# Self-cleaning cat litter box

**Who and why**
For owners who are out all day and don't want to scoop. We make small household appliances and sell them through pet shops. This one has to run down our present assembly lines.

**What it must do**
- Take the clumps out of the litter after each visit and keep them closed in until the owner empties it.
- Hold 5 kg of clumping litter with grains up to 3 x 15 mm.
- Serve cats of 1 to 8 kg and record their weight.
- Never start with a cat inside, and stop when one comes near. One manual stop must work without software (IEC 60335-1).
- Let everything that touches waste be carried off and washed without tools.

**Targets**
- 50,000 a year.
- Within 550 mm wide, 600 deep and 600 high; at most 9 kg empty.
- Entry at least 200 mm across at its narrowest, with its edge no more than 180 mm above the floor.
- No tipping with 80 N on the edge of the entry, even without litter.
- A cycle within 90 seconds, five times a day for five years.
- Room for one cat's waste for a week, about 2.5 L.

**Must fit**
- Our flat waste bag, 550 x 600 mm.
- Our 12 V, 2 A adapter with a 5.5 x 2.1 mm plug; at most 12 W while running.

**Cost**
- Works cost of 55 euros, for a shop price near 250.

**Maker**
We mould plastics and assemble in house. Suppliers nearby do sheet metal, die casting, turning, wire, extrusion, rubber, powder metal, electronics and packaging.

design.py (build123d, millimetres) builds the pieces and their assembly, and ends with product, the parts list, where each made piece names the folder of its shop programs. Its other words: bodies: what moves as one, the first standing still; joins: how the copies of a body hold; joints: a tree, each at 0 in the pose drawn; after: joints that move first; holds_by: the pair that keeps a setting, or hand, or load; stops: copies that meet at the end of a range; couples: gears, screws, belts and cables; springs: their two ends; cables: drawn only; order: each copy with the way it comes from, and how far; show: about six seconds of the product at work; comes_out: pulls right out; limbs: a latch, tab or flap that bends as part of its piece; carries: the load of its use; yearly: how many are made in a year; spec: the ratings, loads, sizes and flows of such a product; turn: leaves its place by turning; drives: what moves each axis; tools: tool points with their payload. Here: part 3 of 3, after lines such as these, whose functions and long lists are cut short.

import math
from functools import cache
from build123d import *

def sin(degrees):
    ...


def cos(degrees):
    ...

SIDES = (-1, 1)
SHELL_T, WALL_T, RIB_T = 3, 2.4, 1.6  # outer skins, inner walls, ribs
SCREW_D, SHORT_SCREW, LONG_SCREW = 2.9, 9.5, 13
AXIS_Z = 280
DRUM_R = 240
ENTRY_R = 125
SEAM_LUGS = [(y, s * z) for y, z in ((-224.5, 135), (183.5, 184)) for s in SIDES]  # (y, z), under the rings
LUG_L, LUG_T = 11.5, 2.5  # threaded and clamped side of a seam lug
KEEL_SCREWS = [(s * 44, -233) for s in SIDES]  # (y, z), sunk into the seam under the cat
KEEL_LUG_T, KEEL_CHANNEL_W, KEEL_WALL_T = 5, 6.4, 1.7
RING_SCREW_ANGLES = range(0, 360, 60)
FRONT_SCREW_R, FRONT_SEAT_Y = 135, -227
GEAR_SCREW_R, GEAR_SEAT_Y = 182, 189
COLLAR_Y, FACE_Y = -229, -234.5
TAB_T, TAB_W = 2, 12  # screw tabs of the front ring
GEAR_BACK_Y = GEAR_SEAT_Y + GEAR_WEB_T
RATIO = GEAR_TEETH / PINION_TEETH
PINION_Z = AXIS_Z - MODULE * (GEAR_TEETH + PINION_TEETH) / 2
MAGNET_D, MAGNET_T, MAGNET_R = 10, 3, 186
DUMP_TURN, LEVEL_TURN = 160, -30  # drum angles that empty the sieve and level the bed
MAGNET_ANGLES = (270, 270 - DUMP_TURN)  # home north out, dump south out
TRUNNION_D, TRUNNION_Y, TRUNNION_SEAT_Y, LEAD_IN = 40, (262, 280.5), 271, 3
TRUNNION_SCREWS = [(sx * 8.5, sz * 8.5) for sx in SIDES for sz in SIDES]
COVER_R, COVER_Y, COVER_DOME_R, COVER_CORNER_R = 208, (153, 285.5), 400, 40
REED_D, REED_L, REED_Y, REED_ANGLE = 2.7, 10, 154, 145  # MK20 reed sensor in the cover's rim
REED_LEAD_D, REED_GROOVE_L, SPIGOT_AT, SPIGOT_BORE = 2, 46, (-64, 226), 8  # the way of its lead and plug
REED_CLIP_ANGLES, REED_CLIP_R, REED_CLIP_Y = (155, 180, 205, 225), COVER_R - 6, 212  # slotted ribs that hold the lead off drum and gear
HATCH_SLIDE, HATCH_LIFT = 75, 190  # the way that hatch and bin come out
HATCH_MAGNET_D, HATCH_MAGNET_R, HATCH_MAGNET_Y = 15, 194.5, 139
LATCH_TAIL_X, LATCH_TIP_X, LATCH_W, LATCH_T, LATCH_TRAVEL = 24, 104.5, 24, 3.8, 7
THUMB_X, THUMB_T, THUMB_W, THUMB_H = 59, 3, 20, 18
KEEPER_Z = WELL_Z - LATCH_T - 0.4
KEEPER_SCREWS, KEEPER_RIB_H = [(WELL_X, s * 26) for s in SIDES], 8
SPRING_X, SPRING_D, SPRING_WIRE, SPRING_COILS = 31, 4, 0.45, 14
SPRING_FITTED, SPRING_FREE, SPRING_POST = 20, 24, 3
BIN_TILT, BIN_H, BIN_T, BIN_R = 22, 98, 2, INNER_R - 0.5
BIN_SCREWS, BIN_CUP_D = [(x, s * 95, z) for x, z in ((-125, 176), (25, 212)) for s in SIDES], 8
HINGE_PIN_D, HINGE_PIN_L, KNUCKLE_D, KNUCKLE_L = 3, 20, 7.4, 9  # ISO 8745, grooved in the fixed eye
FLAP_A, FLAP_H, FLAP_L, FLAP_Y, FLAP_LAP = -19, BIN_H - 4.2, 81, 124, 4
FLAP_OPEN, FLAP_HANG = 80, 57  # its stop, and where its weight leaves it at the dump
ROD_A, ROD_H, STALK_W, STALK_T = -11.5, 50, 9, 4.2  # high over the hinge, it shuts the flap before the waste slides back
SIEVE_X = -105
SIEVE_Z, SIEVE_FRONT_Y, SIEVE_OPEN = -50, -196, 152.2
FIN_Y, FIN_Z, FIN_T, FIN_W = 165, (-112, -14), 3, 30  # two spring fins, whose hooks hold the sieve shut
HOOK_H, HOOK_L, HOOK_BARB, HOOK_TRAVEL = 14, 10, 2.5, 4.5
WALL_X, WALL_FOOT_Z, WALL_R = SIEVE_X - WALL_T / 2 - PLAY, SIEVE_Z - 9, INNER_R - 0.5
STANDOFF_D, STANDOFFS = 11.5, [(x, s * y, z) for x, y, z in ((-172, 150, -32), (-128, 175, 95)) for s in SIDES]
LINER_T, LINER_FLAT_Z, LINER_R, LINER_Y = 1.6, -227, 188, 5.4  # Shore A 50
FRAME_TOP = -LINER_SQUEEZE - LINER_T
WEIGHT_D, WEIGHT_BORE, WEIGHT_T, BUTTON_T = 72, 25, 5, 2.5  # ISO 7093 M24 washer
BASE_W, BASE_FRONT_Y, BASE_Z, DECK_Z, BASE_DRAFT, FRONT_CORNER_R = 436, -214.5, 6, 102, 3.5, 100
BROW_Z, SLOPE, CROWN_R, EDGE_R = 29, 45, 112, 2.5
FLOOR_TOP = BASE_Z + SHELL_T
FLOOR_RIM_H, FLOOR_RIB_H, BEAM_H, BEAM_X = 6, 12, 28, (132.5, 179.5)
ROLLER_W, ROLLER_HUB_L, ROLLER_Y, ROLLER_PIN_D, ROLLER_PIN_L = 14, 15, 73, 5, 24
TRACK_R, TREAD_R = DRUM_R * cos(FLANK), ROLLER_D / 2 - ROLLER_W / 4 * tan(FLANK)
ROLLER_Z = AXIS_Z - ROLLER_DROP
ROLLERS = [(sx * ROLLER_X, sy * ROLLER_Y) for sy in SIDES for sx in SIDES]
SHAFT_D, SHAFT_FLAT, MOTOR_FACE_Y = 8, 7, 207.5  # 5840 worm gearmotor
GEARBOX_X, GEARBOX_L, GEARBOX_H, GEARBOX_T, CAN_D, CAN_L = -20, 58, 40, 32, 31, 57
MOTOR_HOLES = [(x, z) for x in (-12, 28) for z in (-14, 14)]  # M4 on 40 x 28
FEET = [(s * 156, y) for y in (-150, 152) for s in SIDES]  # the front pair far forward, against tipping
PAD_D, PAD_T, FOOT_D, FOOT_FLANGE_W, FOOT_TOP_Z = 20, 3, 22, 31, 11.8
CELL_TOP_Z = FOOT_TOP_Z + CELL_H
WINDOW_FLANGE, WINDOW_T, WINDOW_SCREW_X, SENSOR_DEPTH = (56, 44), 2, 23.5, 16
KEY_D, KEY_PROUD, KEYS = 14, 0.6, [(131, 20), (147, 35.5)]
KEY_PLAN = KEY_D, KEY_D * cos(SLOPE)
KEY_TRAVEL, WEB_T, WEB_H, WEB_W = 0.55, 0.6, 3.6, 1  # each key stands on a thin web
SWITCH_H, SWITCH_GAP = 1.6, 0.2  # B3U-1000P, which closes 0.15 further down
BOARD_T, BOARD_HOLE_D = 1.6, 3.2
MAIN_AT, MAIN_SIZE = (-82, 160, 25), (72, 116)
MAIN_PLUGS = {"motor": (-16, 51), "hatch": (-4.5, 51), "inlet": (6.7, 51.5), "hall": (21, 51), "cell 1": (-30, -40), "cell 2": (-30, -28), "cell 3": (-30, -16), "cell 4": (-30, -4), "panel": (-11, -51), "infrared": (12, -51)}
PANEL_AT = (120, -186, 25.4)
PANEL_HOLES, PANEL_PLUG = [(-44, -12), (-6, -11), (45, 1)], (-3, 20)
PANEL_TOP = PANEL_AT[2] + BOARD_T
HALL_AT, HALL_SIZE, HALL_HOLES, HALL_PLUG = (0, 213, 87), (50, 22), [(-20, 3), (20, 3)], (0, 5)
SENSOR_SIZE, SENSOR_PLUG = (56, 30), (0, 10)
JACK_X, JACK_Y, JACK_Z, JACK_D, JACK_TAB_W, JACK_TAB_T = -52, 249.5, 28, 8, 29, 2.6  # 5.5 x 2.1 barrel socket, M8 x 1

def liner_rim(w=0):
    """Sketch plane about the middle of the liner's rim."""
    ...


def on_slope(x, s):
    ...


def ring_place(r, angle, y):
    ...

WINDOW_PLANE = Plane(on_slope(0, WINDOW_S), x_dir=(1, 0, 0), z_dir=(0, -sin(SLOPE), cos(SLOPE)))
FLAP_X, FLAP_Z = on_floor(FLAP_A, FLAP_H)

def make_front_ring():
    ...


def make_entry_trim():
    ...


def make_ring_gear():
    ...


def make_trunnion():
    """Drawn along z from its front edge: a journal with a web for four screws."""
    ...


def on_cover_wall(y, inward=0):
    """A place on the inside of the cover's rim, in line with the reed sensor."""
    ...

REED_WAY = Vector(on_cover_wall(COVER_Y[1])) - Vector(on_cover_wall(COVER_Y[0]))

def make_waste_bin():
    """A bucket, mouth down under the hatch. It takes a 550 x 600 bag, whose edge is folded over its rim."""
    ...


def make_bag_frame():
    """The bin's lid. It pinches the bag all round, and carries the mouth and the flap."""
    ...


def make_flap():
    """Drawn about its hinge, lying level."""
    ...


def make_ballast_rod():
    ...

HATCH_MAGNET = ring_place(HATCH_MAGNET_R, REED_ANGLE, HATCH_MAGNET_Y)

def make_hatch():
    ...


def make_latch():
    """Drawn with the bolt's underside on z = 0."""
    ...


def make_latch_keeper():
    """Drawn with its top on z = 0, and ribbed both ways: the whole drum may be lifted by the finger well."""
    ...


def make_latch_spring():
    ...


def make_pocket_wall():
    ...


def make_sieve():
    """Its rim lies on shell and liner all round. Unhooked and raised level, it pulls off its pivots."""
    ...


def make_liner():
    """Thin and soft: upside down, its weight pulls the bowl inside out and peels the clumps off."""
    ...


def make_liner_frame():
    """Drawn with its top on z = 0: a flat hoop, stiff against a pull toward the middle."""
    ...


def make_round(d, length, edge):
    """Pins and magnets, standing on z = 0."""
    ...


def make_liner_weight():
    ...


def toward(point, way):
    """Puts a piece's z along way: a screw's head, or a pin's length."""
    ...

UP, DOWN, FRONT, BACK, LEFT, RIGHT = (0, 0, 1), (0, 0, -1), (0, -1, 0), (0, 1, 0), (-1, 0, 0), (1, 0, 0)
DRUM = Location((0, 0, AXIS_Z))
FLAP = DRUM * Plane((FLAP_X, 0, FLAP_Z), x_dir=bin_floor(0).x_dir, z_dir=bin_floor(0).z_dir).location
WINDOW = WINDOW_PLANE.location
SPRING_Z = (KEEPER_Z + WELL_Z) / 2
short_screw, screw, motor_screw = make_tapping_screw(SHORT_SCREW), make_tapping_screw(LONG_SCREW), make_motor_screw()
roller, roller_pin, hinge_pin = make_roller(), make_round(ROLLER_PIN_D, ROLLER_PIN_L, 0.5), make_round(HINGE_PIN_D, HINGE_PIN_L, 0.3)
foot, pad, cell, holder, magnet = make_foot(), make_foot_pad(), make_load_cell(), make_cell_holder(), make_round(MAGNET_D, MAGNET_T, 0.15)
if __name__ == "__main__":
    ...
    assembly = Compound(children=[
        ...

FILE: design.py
        *[DRUM * toward((LUG_T, y, z), RIGHT) * screw for y, z in SEAM_LUGS],  # Seam screw
        *[DRUM * toward((KEEL_LUG_T, y, z), RIGHT) * screw for y, z in KEEL_SCREWS],  # Seam screw
        DRUM * make_front_ring(),  # Front ring-1
        *[DRUM * toward(ring_place(FRONT_SCREW_R, a, FRONT_SEAT_Y - TAB_T), FRONT) * short_screw for a in RING_SCREW_ANGLES],  # Ring screw
        DRUM * make_entry_trim(),  # Entry trim-1
        DRUM * make_ring_gear(),  # Ring gear-1
        *[DRUM * toward(ring_place(GEAR_SCREW_R, a, GEAR_BACK_Y), BACK) * screw for a in RING_SCREW_ANGLES],  # Gear screw
        *[DRUM * toward(ring_place(MAGNET_R, a, GEAR_BACK_Y), BACK) * magnet for a in MAGNET_ANGLES],  # Magnet
        DRUM * Plane((0, TRUNNION_Y[0], 0), x_dir=LEFT, z_dir=BACK).location * make_trunnion(),  # Trunnion-1
        *[DRUM * toward((x, TRUNNION_SEAT_Y + WALL_T, z), BACK) * screw for x, z in TRUNNION_SCREWS],  # Trunnion screw
        DRUM * make_liner(),  # Liner-1
        DRUM * Location((0, 0, LINER_FLAT_Z - WEIGHT_T)) * make_liner_weight(),  # Liner weight-1
        DRUM * liner_rim(FRAME_TOP).location * make_liner_frame(),  # Liner frame-1
        DRUM * make_pocket_wall(),  # Pocket wall-1
        *[DRUM * toward((x + WALL_T, y, z), RIGHT) * screw for x, y, z in STANDOFFS],  # Wall screw
        DRUM * make_sieve(),  # Sieve-1
        DRUM * make_hatch(),  # Hatch-1
        DRUM * toward(HATCH_MAGNET, BACK) * make_round(HATCH_MAGNET_D, MAGNET_T, 0.15),  # Hatch magnet-1
        DRUM * make_waste_bin(),  # Waste bin-1
        *[DRUM * toward((x, y, z - BIN_T), DOWN) * short_screw for x, y, z in BIN_SCREWS],  # Bin screw
        DRUM * make_bag_frame(),  # Bag frame-1
        FLAP * make_flap(),  # Flap-1
        FLAP * toward((ROD_A, 0, ROD_H), BACK) * make_ballast_rod(),  # Ballast rod-1
        *[DRUM * toward((FLAP_X, s * (FLAP_Y + 1 + KNUCKLE_L), FLAP_Z), (0, -s, 0)) * hinge_pin for s in SIDES],  # Hinge pin
        DRUM * Location((0, 0, KEEPER_Z + 0.2)) * make_latch(),  # Latch-1
        DRUM * toward((SPRING_X, 0, SPRING_Z), RIGHT) * make_latch_spring(),  # Latch spring-1
        DRUM * Location((0, 0, KEEPER_Z)) * make_latch_keeper(),  # Latch keeper-1
        *[DRUM * toward((x, y, KEEPER_Z - WALL_T), DOWN) * screw for x, y in KEEPER_SCREWS],  # Keeper screw
    ])


def copies(name, first, last=None):
    return [f"{name}-{k}" for k in (range(first, last + 1) if last else range(1, first + 1))]


def made(name, material, finish, **more):
    return {name: {"folder": name.lower().replace(" ", "_"), "material": material, "finish": finish, **more}}


def put(names, way, travel):
    return {"put": [names] if isinstance(names, str) else names, "from": tuple(way), "travel": travel}


def in_drum(x, y, z):
    return x, y, z + AXIS_Z


def lead(d, colour, *stations):
    return {"d": d, "finish": f"{colour} plastic", "through": [["frame", point, way] for point, way in stations]}


def plug(name, rise=1, shift=0):
    """A station over one of the main board's sockets."""
    x, y = MAIN_PLUGS[name]
    return (MAIN_AT[0] + x + shift, MAIN_AT[1] + y, MAIN_AT[2] + BOARD_T + rise), UP


def key_limb(k):
    """A key dips on its web while the mat is held at its far end."""
    (x, y, _), (far_x, far_y, _) = on_slope(*KEYS[k]), on_slope(*KEYS[1 - k])
    reach, (dx, dy) = math.hypot(x - far_x, y - far_y), ((v + WEB_W) / 2 for v in KEY_PLAN)
    box = [(x - dx, y - dy, PANEL_TOP + SWITCH_H), (x + dx, y + dy, DECK_Z)]
    axis = ((far_y - y) / reach, (x - far_x) / reach, 0)
    return {"name": f"key {k + 1}", "of": "Keypad-1", "box": box, "at": (far_x, far_y, PANEL_TOP + WEB_H), "axis": axis, "range": [0, math.degrees(KEY_TRAVEL / reach)]}


def fin_limb(k, s):
    """A hook bends outward on its fin, below the pocket wall's foot."""
    root = WALL_FOOT_Z - 1
    box = [(WALL_X - FIN_W - 1, s * FIN_Y - 2 * FIN_T, FIN_Z[0] - 1), (WALL_X + HOOK_L + 1, s * FIN_Y + 2 * FIN_T, root)]
    return {"name": f"hook {k}", "of": "Pocket wall-1", "box": box, "at": in_drum(WALL_X - FIN_W / 2, s * FIN_Y, root), "axis": (s, 0, 0), "range": [0, HOOK_TURN]}


def service_loop(x, y, z, r, start, way, rise):
    """Stations once round a coil of lead, which lets the base's top be held clear while it is plugged in."""
    angles = [start + way * 90 * k for k in range(5)]
    return [((x + r * cos(a), y + r * sin(a), z + rise * k / 4), (-way * sin(a), way * cos(a), 0)) for k, a in enumerate(angles)]


def cell_end(k):
    return (FEET[k][0], FEET[k][1] + 5, CELL_TOP_Z + 1.2), DOWN


WHITE, GREY, SLATE, CHARCOAL = "#f3f3f3 plastic", "#b4b4b4 plastic", "#45484b plastic", "#2b2e31 plastic"
SHORT_TAPPING, TAPPING = ({"bought": f"TAPPING {SCREW_D}x{length}"} for length in (SHORT_SCREW, LONG_SCREW))
STAINLESS = {"material": "stainless steel 304", "finish": "stainless steel"}
GEARMOTOR = "DC gear motor 5840, 12 V 9 W, brushed, with suppression capacitors and self-locking worm 400:1, 12 rpm, 1.4 N m"
MOTOR_TABS = [(GEARBOX_X + GEARBOX_L + CAN_L + 4, MOTOR_FACE_Y + GEARBOX_T / 2, PINION_Z - 4 + s * 11) for s in SIDES]
SLOPE_IN = (0, sin(SLOPE), -cos(SLOPE))
RUN_Z, CROSS_Z = FLOOR_TOP + FLOOR_RIB_H + 3, FLOOR_TOP + BEAM_H + 6  # cables over the ribs and over the beams
HOOK_TURN = math.degrees(HOOK_TRAVEL / (WALL_FOOT_Z - FIN_Z[0]))
HATCH_WAY = (cos(HATCH_SLIDE), 0, sin(HATCH_SLIDE))
SIEVE_HINGE = in_drum(SIEVE_X, 0, SIEVE_Z)
REED_LEAD = [(in_drum(*on_cover_wall(y, 0.1)), REED_WAY) for y in (REED_Y + REED_L, COVER_Y[0] + REED_GROOVE_L - 8)]
REED_LEAD += [(in_drum(*ring_place(REED_CLIP_R, a, REED_CLIP_Y)), (-sin(a), 0, cos(a))) for a in REED_CLIP_ANGLES]
DRUM_COPIES = [
    "Left shell-1", "Right shell-1", "Front ring-1", "Entry trim-1", "Ring gear-1", "Trunnion-1", "Liner-1", "Liner weight-1", "Liner frame-1", "Pocket wall-1",
    *copies("Seam screw", 6), *copies("Ring screw", 6), *copies("Gear screw", 6), *copies("Trunnion screw", 4), *copies("Wall screw", 4), *copies("Magnet", 2),
]

product = {
    "name": "Self-cleaning cat litter box",
    "yearly": 50000,
    "pieces": {
        **made("Base floor", "ABS", WHITE),
        **made("Base top", "ABS", WHITE),
        **made("Rear cover", "ABS", WHITE),
        **made("Foot", "ABS", CHARCOAL),
        **made("Cell holder", "ABS", WHITE),
        **made("Roller", "acetal (POM)", "#d8d8d4 plastic"),
        **made("Motor bracket", "galvanised steel DX51D", "zinc steel"),
        **made("Pinion", "acetal (POM)", "#ecebe2 plastic"),
        **made("Pinion hub", "sintered stainless steel", "stainless steel"),
        **made("Window", "PC", "#1b1b1d plastic"),
        **made("Sensor hood", "silicone", "#141414 rubber"),
        **made("Lamp lens", "PC", "#262628 plastic"),
        **made("Keypad", "silicone", "#e6e6e6 rubber"),
        **made("Main board", "FR4", "green"),
        **made("Panel board", "FR4", "green"),
        **made("Hall board", "FR4", "green"),
        **made("Infrared board", "FR4", "green"),
        **made("Left shell", "ABS", WHITE, inside=SLATE),
        **made("Right shell", "ABS", WHITE, inside=SLATE),
        **made("Front ring", "ABS", GREY),
        **made("Entry trim", "ABS", GREY),
        **made("Ring gear", "ABS", WHITE),
        **made("Trunnion", "acetal (POM)", "#d8d8d4 plastic"),
        **made("Liner", "TPE", "#24272b rubber"),
        **made("Liner frame", "PP", CHARCOAL),
        **made("Waste bin", "PP", SLATE),
        **made("Bag frame", "PP", SLATE),
        **made("Flap", "PP", SLATE),
        **made("Ballast rod", "stainless steel 304", "stainless steel"),
        **made("Pocket wall", "PP", SLATE),
        **made("Sieve", "PP", SLATE),
        **made("Hatch", "ABS", WHITE),

        **made("Latch", "acetal (POM)", "#d8d8d4 plastic"),
        **made("Latch keeper", "ABS", WHITE),
        **made("Latch spring", "stainless steel 304", "stainless steel"),
        "Gearmotor": {
            "bought": GEARMOTOR, "finish": "zinc steel", "material": "zinc", "grams": 350,
            "threads": [{"male": False, "d": 4, "pitch": 0.7, "from": [x, 0, z], "to": [x, 9, z]} for x, z in MOTOR_HOLES],
        },
        "Gearmotor shaft": {"bought": GEARMOTOR, "finish": "steel", "material": "steel C45", "grams": 25, "threads": [{"male": False, "d": 3, "pitch": 0.5, "from": [0, 0, 0], "to": [0, 0, 9]}]},
        "Load cell": {"bought": "half-bridge load cell 50 kg, 34 x 34 x 7.8", "finish": "zinc steel", "material": "spring steel", "grams": 20},
        "Foot pad": {"bought": f"FOOT {PAD_D}x{PAD_T}"},
        "Supply socket": {"bought": "JACK 5.5x2.1"},
        "Socket nut": {"bought": "ISO4035 M8x1"},
        "Magnet": {"bought": f"MAGNET {MAGNET_D}x{MAGNET_T}"},
        "Hatch magnet": {"bought": f"MAGNET {HATCH_MAGNET_D}x{MAGNET_T}"},
        "Liner weight": {"bought": "ISO7093 M24 wide washer, 25 x 72 x 5", **STAINLESS, "grams": 141},
        "Reed sensor": {"bought": "reed sensor MK20, normally open, 2.7 x 10, with lead and plug", "finish": "black plastic", "material": "PBT-GF30", "grams": 0.2},
        "Roller pin": {"bought": f"knurled pin {ROLLER_PIN_D} x {ROLLER_PIN_L}, straight knurl 3 long at one end", **STAINLESS, "grams": 3.7},  # drawn plain
        "Hinge pin": {"bought": f"ISO8745 half-length grooved pin {HINGE_PIN_D} x {HINGE_PIN_L}", **STAINLESS, "grams": 1.1},  # drawn plain
        "Motor screw": {"bought": "ISO7045 M4x8"},  # bought with a locking patch on its thread
        "Pinion screw": {"bought": "ISO7045 M3x8", **STAINLESS},  # bought with a locking patch on its thread
        "Board screw": SHORT_TAPPING,
        **{f"{use} screw": {**SHORT_TAPPING, **STAINLESS} for use in ("Ring", "Bin")},
        **{f"{use} screw": TAPPING for use in ("Holder", "Bracket", "Lens", "Base")},
        **{f"{use} screw": {**TAPPING, **STAINLESS} for use in ("Cover", "Seam", "Gear", "Trunnion", "Wall", "Keeper")},
    },
    "bodies": {
        "frame": ["Base floor-1"],
        "drum": DRUM_COPIES,
        "pinion": ["Pinion-1", "Pinion hub-1", "Gearmotor shaft-1", "Pinion screw-1"],
        **{f"roller {k}": [f"Roller-{k}"] for k in range(1, 5)},
        "sieve": ["Sieve-1"],
        "flap": ["Flap-1", "Ballast rod-1"],
        "hatch": ["Hatch-1", "Latch keeper-1", "Latch spring-1", "Hatch magnet-1", "Waste bin-1", "Bag frame-1", *copies("Keeper screw", 2), *copies("Bin screw", 4), *copies("Hinge pin", 2)],
        "latch": ["Latch-1"],
    },
    "joins": [
        *([f"Foot pad-{k}", f"Foot-{k}", "glue"] for k in range(1, 5)),
        *([pin, "Base floor-1", "press"] for pin in copies("Roller pin", 4)),
        ["Pinion-1", "Pinion hub-1", "overmould"],
        ["Window-1", "Base top-1", "glue"],
        ["Entry trim-1", "Left shell-1", "snap"],
        ["Entry trim-1", "Right shell-1", "snap"],
        *([magnet, "Ring gear-1", "glue"] for magnet in copies("Magnet", 2)),
        ["Hatch magnet-1", "Hatch-1", "glue"],
        ["Reed sensor-1", "Rear cover-1", "glue"],
        ["Liner weight-1", "Liner-1", "snap"],
        ["Bag frame-1", "Waste bin-1", "snap"],  # in use the bag lies between them
        ["Ballast rod-1", "Flap-1", "press"],
        *([pin, "Bag frame-1", "press"] for pin in copies("Hinge pin", 2)),
    ],
    "joints": [
        # The drum only rests on the rollers, with its trunnion loose in the cover's eye, and can be drawn out forward
        {"name": "drum", "type": "hinge", "on": "frame", "moves": "drum", "at": in_drum(0, 0, 0), "axis": FRONT},
        {"name": "pinion", "type": "hinge", "on": "frame", "moves": "pinion", "at": (0, MOTOR_FACE_Y, PINION_Z), "axis": FRONT},
        *({"name": f"roller {k}", "type": "hinge", "on": "frame", "moves": f"roller {k}", "at": (x, y, ROLLER_Z), "axis": FRONT} for k, (x, y) in enumerate(ROLLERS, 1)),
        # The sieve stays hooked shut while the drum turns, and is raised by hand for washing
        {"name": "sieve", "type": "hinge", "on": "drum", "moves": "sieve", "at": SIEVE_HINGE, "axis": FRONT, "range": [0, SIEVE_OPEN], "holds_by": ["Pocket wall-1", "Sieve-1"], "after": {"hook 1": HOOK_TURN, "hook 2": HOOK_TURN}},
        {"name": "hatch", "type": "slide", "on": "drum", "moves": "hatch", "at": in_drum(0, 0, DRUM_R), "axis": HATCH_WAY, "range": [0, HATCH_LIFT], "comes_out": True, "holds_by": "hand", "after": {"latch": LATCH_TRAVEL}},
        # The flap swings by its own weight as the drum turns
        {"name": "flap", "type": "hinge", "on": "hatch", "moves": "flap", "at": in_drum(FLAP_X, 0, FLAP_Z), "axis": BACK, "range": [0, FLAP_OPEN], "holds_by": "load"},
        {"name": "latch", "type": "slide", "on": "hatch", "moves": "latch", "at": in_drum(THUMB_X, 0, SPRING_Z), "axis": LEFT, "range": [0, LATCH_TRAVEL]},
    ],
    "stops": [
        {"joint": "sieve", "at": 0, "between": ["Sieve-1", "Liner-1"]},
        {"joint": "sieve", "at": SIEVE_OPEN, "between": ["Sieve-1", "Bag frame-1"]},
        {"joint": "flap", "at": 0, "between": ["Flap-1", "Bag frame-1"]},
        {"joint": "flap", "at": FLAP_OPEN, "between": ["Flap-1", "Bag frame-1"]},
        {"joint": "hatch", "at": 0, "between": ["Hatch-1", "Left shell-1"]},
        {"joint": "latch", "at": 0, "between": ["Latch-1", "Hatch-1"]},
        {"joint": "latch", "at": LATCH_TRAVEL, "between": ["Latch-1", "Hatch-1"]},
    ],
    "limbs": [*(key_limb(k) for k in range(len(KEYS))), *(fin_limb(k, s) for k, s in enumerate(SIDES, 1))],
    "couples": [
        {"follows": "pinion", "drive": "drum", "ratio": -RATIO, "between": ["Pinion-1", "Ring gear-1"]},
        *({"follows": f"roller {k}", "drive": "drum", "ratio": -TRACK_R / TREAD_R, "between": [f"Roller-{k}", "Left shell-1" if x < 0 else "Right shell-1"], "friction": True} for k, (x, _) in enumerate(ROLLERS, 1)),
    ],
    "springs": [{"copy": "Latch spring-1", "from": ["hatch", in_drum(SPRING_X, 0, SPRING_Z)], "to": ["latch", in_drum(SPRING_X + SPRING_FITTED, 0, SPRING_Z)]}],
    # 1.4 N m at 12 rpm through 10:1 at 90%; the bridge's current limit sets the peak, and the worm holds without power.
    "drives": [{"joint": "drum", "by": ["Gearmotor-1", "Gearmotor shaft-1"], "rated": 12.5, "peak": 25, "speed": 7.2}],
    "tools": [{"on": "Liner-1", "at": in_drum(0, 0, LINER_FLAT_Z + LINER_T), "payload_kg": 5}],  # the litter bed
    "carries": [{"on": ["Liner-1"], "newtons": 130}],  # an 8 kg cat on 5 kg of litter
    # Rails:  12 V, 2 A from a plug-top adapter, by the supply socket and two wires with a JST VH plug to the main board (fuse, series diode, clamp).
    #         3.3 V, 0.6 A from the main board's step-down converter. It also excites the weighing bridge (2 mA) through a filter.
    #         The motor's 12 V passes a second switch, which stays on only while the controller sends a heartbeat, no key is down and the holding circuit is clear.
    #         Key 1 sets that circuit and key 2 clears it, both without software.
    # Motor:  H-bridge on the main board, 0.75 A running, limited to 1.5 A; a resettable fuse opens in a stall; red and black wires, 0.33 mm2, JST XH. No brake.
    # Hall sensor (home and dump magnets): analogue input, 3 cores.  Infrared emitter and receiver: one output, one input, 4 cores.
    # Reed sensor (hatch on, at home): one input, 2 cores; no cycle starts without it.
    # Four load cells: one full bridge into the weighing converter, 3 cores each.  Five lamps and two keys: 9 cores to the panel board.
    # Either key cuts the motor's rail in hardware. The controller also stops on an infrared echo, added weight or overcurrent
    "cables": [
        *(
            lead(1.6, colour, plug("inlet", shift=s * 2), ((JACK_X - 14 - s, 219 + s, 45), (1, 1, 0)), ((JACK_X + s * 2, JACK_Y - 13, JACK_Z), BACK))
            for s, colour in zip(SIDES, ("red", "black"))
        ),
        *(
            lead(1.6, colour, plug("motor", shift=s * 1.25), ((-76, 224 + s, 56), RIGHT), ((-22, 228 + s, 31), RIGHT), ((106, 228 + s, 31), RIGHT), ((121 + s, 226, (31 + tab[2]) / 2), UP), (tab, LEFT))
            for s, colour, tab in zip(SIDES, ("red", "black"), MOTOR_TABS)
        ),
        lead(
            3.2, "grey", plug("hall"), *service_loop(-82, 186, 54, 25, 90, 1, 12)[:4], ((-56, 218, 70), (0, 1, 1)), ((-16, 240, 91), RIGHT),
            ((HALL_AT[0], HALL_AT[1] + HALL_PLUG[1], HALL_AT[2] + BOARD_T + 2), FRONT),
        ),
        lead(REED_LEAD_D, "black", *REED_LEAD, ((*SPIGOT_AT, DECK_Z + 10), DOWN), ((*SPIGOT_AT, DECK_Z - 6), DOWN), *service_loop(-128, 186, 82, 22, 90, 1, -24), (plug("hatch")[0], DOWN)),
        lead(
            4, "grey", plug("panel"), ((-80, 117, 44), RIGHT), ((-28, 116, RUN_Z + 4), (1, -0.2, -0.2)), ((62, 94, RUN_Z), RIGHT), ((82, 73, RUN_Z), FRONT), ((82, -108, RUN_Z), FRONT),
            *service_loop(58, -132, RUN_Z, 24, 0, -1, 8), ((PANEL_AT[0] + PANEL_PLUG[0], PANEL_AT[1] + PANEL_PLUG[1], PANEL_TOP + 2.5), FRONT),
        ),
        lead(
            3.2, "grey", plug("infrared"), ((-72, 99, 36), FRONT), ((-82, 73, RUN_Z), FRONT), ((-82, -108, RUN_Z), FRONT), *service_loop(-58, -132, RUN_Z, 24, 180, 1, 8), ((-28, -162, RUN_Z + 4), RIGHT),
            ((WINDOW * Location((*SENSOR_PLUG, -SENSOR_DEPTH - BOARD_T - 1))).position, WINDOW_PLANE.z_dir),
        ),
        lead(2, "white", plug("cell 1"), ((-112, 108, 42), FRONT), ((-88, 73, RUN_Z), FRONT), ((-88, -108, RUN_Z), FRONT), ((-134, -148, CROSS_Z), LEFT), cell_end(0)),
        lead(2, "white", plug("cell 2"), ((-98, 132, 46), RIGHT), ((-44, 130, 44), RIGHT), ((10, 120, RUN_Z), RIGHT), ((66, 104, RUN_Z), RIGHT), ((88, 73, RUN_Z), FRONT), ((88, -108, RUN_Z), FRONT), ((134, -148, CROSS_Z), RIGHT), cell_end(1)),
        lead(2, "white", plug("cell 3"), ((-134, 150, CROSS_Z + 2), LEFT), cell_end(2)),
        lead(2, "white", plug("cell 4"), ((-98, 156, 46), RIGHT), ((-44, 152, 44), RIGHT), ((10, 148, RUN_Z), RIGHT), ((90, 148, RUN_Z), RIGHT), ((134, 156, CROSS_Z), RIGHT), cell_end(3)),
    ],
    "order": [
        {"put": ["Base floor-1"]},
        put(copies("Foot", 4), UP, 40),
        put(copies("Foot pad", 4), DOWN, 10),
        put(copies("Load cell", 4), UP, 40),
        put(copies("Cell holder", 4), UP, 40),
        put(copies("Holder screw", 8), UP, 40),
        put(copies("Roller", 4), UP, 30),
        put(copies("Roller pin", 1, 2), FRONT, 30),
        put(copies("Roller pin", 3, 4), BACK, 30),
        {"group": "pinion", "steps": [{"put": ["Pinion-1"]}, put("Pinion hub-1", BACK, 20)]},  # the pinion is moulded round its hub
        {"group": "drive", "steps": [
            {"put": ["Motor bracket-1"]},
            put(["Gearmotor-1", "Gearmotor shaft-1"], BACK, 40),
            put(copies("Motor screw", 4), FRONT, 40),
            put("@pinion", FRONT, 40),
            put("Pinion screw-1", FRONT, 20),
        ]},
        put("@drive", UP, 90),
        put(copies("Bracket screw", 4), UP, 80),
        put("Supply socket-1", BACK, 20),
        put("Socket nut-1", FRONT, 15),
        put("Main board-1", UP, 40),
        put(copies("Board screw", 1, 4), UP, 30),
        {"group": "window", "steps": [{"put": ["Window-1"]}, put("Sensor hood-1", SLOPE_IN, 20), put("Infrared board-1", SLOPE_IN, 20), put(copies("Board screw", 10, 11), SLOPE_IN, 20)]},
        {"group": "top", "steps": [
            {"put": ["Base top-1"]},
            put("@window", SLOPE_IN, 70),
            put("Lamp lens-1", DOWN, 70),
            put("Lens screw-1", DOWN, 40),
            put("Keypad-1", DOWN, 60),
            put(["Panel board-1", "Hall board-1"], DOWN, 90),
            put(copies("Board screw", 5, 9), DOWN, 100),
            put("Rear cover-1", UP, 20),
            put(copies("Cover screw", 4), UP, 20),
            put("Reed sensor-1", (-REED_WAY).normalized(), 15),
        ]},
        put("@top", UP, 110),
        put(copies("Base screw", 8), DOWN, 100),
        {"group": "flap", "steps": [{"put": ["Flap-1"]}, put("Ballast rod-1", BACK, 160)]},
        {"group": "lid", "steps": [{"put": ["Bag frame-1"]}, {"put": ["@flap"], "path": [(-3.5, 0, 0), (0, 0, 60)]}, put("Hinge pin-1", FRONT, 25), put("Hinge pin-2", BACK, 25)]},
        {"group": "liner", "steps": [{"put": ["Liner-1"]}, put("Liner weight-1", DOWN, 15), put("Liner frame-1", -liner_rim().z_dir, 120)]},
        {"group": "gear", "steps": [{"put": ["Ring gear-1"]}, put(copies("Magnet", 2), BACK, 10)]},
        {"group": "hatch", "steps": [
            {"put": ["Hatch-1"]},
            put("Latch-1", DOWN, 30),
            put("Latch spring-1", DOWN, 20),
            put("Latch keeper-1", DOWN, 20),
            put(copies("Keeper screw", 2), DOWN, 20),
            put("Hatch magnet-1", DOWN, 20),
            put("Waste bin-1", DOWN, 180),
            put(copies("Bin screw", 4), DOWN, 120),
            put("@lid", DOWN, 70),
        ]},
        {"group": "drum", "steps": [
            {"put": ["Left shell-1"]},
            put("@liner", RIGHT, 220),
            put("Pocket wall-1", RIGHT, 200),
            put(copies("Wall screw", 4), RIGHT, 70),
            {"put": ["Sieve-1"], "turn": {"at": SIEVE_HINGE, "axis": FRONT, "angle": 90}, "path": [(130, 0, 0)]},
            put("@hatch", HATCH_WAY, HATCH_LIFT),
            put("Right shell-1", RIGHT, 220),
            put(copies("Seam screw", 6), RIGHT, 30),
            put("@gear", BACK, 110),
            put(copies("Gear screw", 6), BACK, 20),
            put("Trunnion-1", BACK, 20),
            put(copies("Trunnion screw", 4), BACK, 20),
            put("Front ring-1", FRONT, 90),
            put(copies("Ring screw", 6), FRONT, 20),
            put("Entry trim-1", FRONT, 50),
        ]},
        # The owner takes it off the same way, with no tool: raise its front a little, draw it forward, and lift.
        {"put": ["@drum"], "turn": {"at": in_drum(0, TRUNNION_SEAT_Y, 0), "axis": LEFT, "angle": 1.5}, "path": [(0, -48, 1.8), (0, -90, 55), (0, 0, 420)]},
    ],
    # One cleaning cycle: sift, dump, return past home to level the bed; then the bin is lifted out by the hatch.
    "show": [
        {"move": {"drum": DUMP_TURN - FLAP_HANG}, "seconds": 1.4, "steady": True},
        {"move": {"drum": DUMP_TURN, "flap": FLAP_HANG}, "seconds": 0.8, "steady": True},
        {"move": {"drum": DUMP_TURN - FLAP_HANG, "flap": 0}, "seconds": 0.8, "steady": True},
        {"move": {"drum": LEVEL_TURN}, "seconds": 1.6, "steady": True},
        {"move": {"drum": 0}, "seconds": 0.4},
        {"move": {"latch": LATCH_TRAVEL}, "seconds": 0.2},
        {"move": {"hatch": HATCH_LIFT}, "seconds": 0.7},
        {"move": {"hatch": 0}, "seconds": 0.6},
        {"move": {"latch": 0}, "seconds": 0.2},
    ],
    "spec": {
        "size": [480, 520, 505],
        "grams": 7600,
        "volts": 12,
        "watts": 12,
        "loads": [{"on": "Entry trim-1", "newtons": 80, "way": DOWN, "at": in_drum(0, COLLAR_Y, -ENTRY_R)}],  # an 8 kg cat on the sill
        "work": [{"drive": "latch", "by": "finger", "out": "latch", "travel": LATCH_TRAVEL, "newtons": 1}],
    },
}
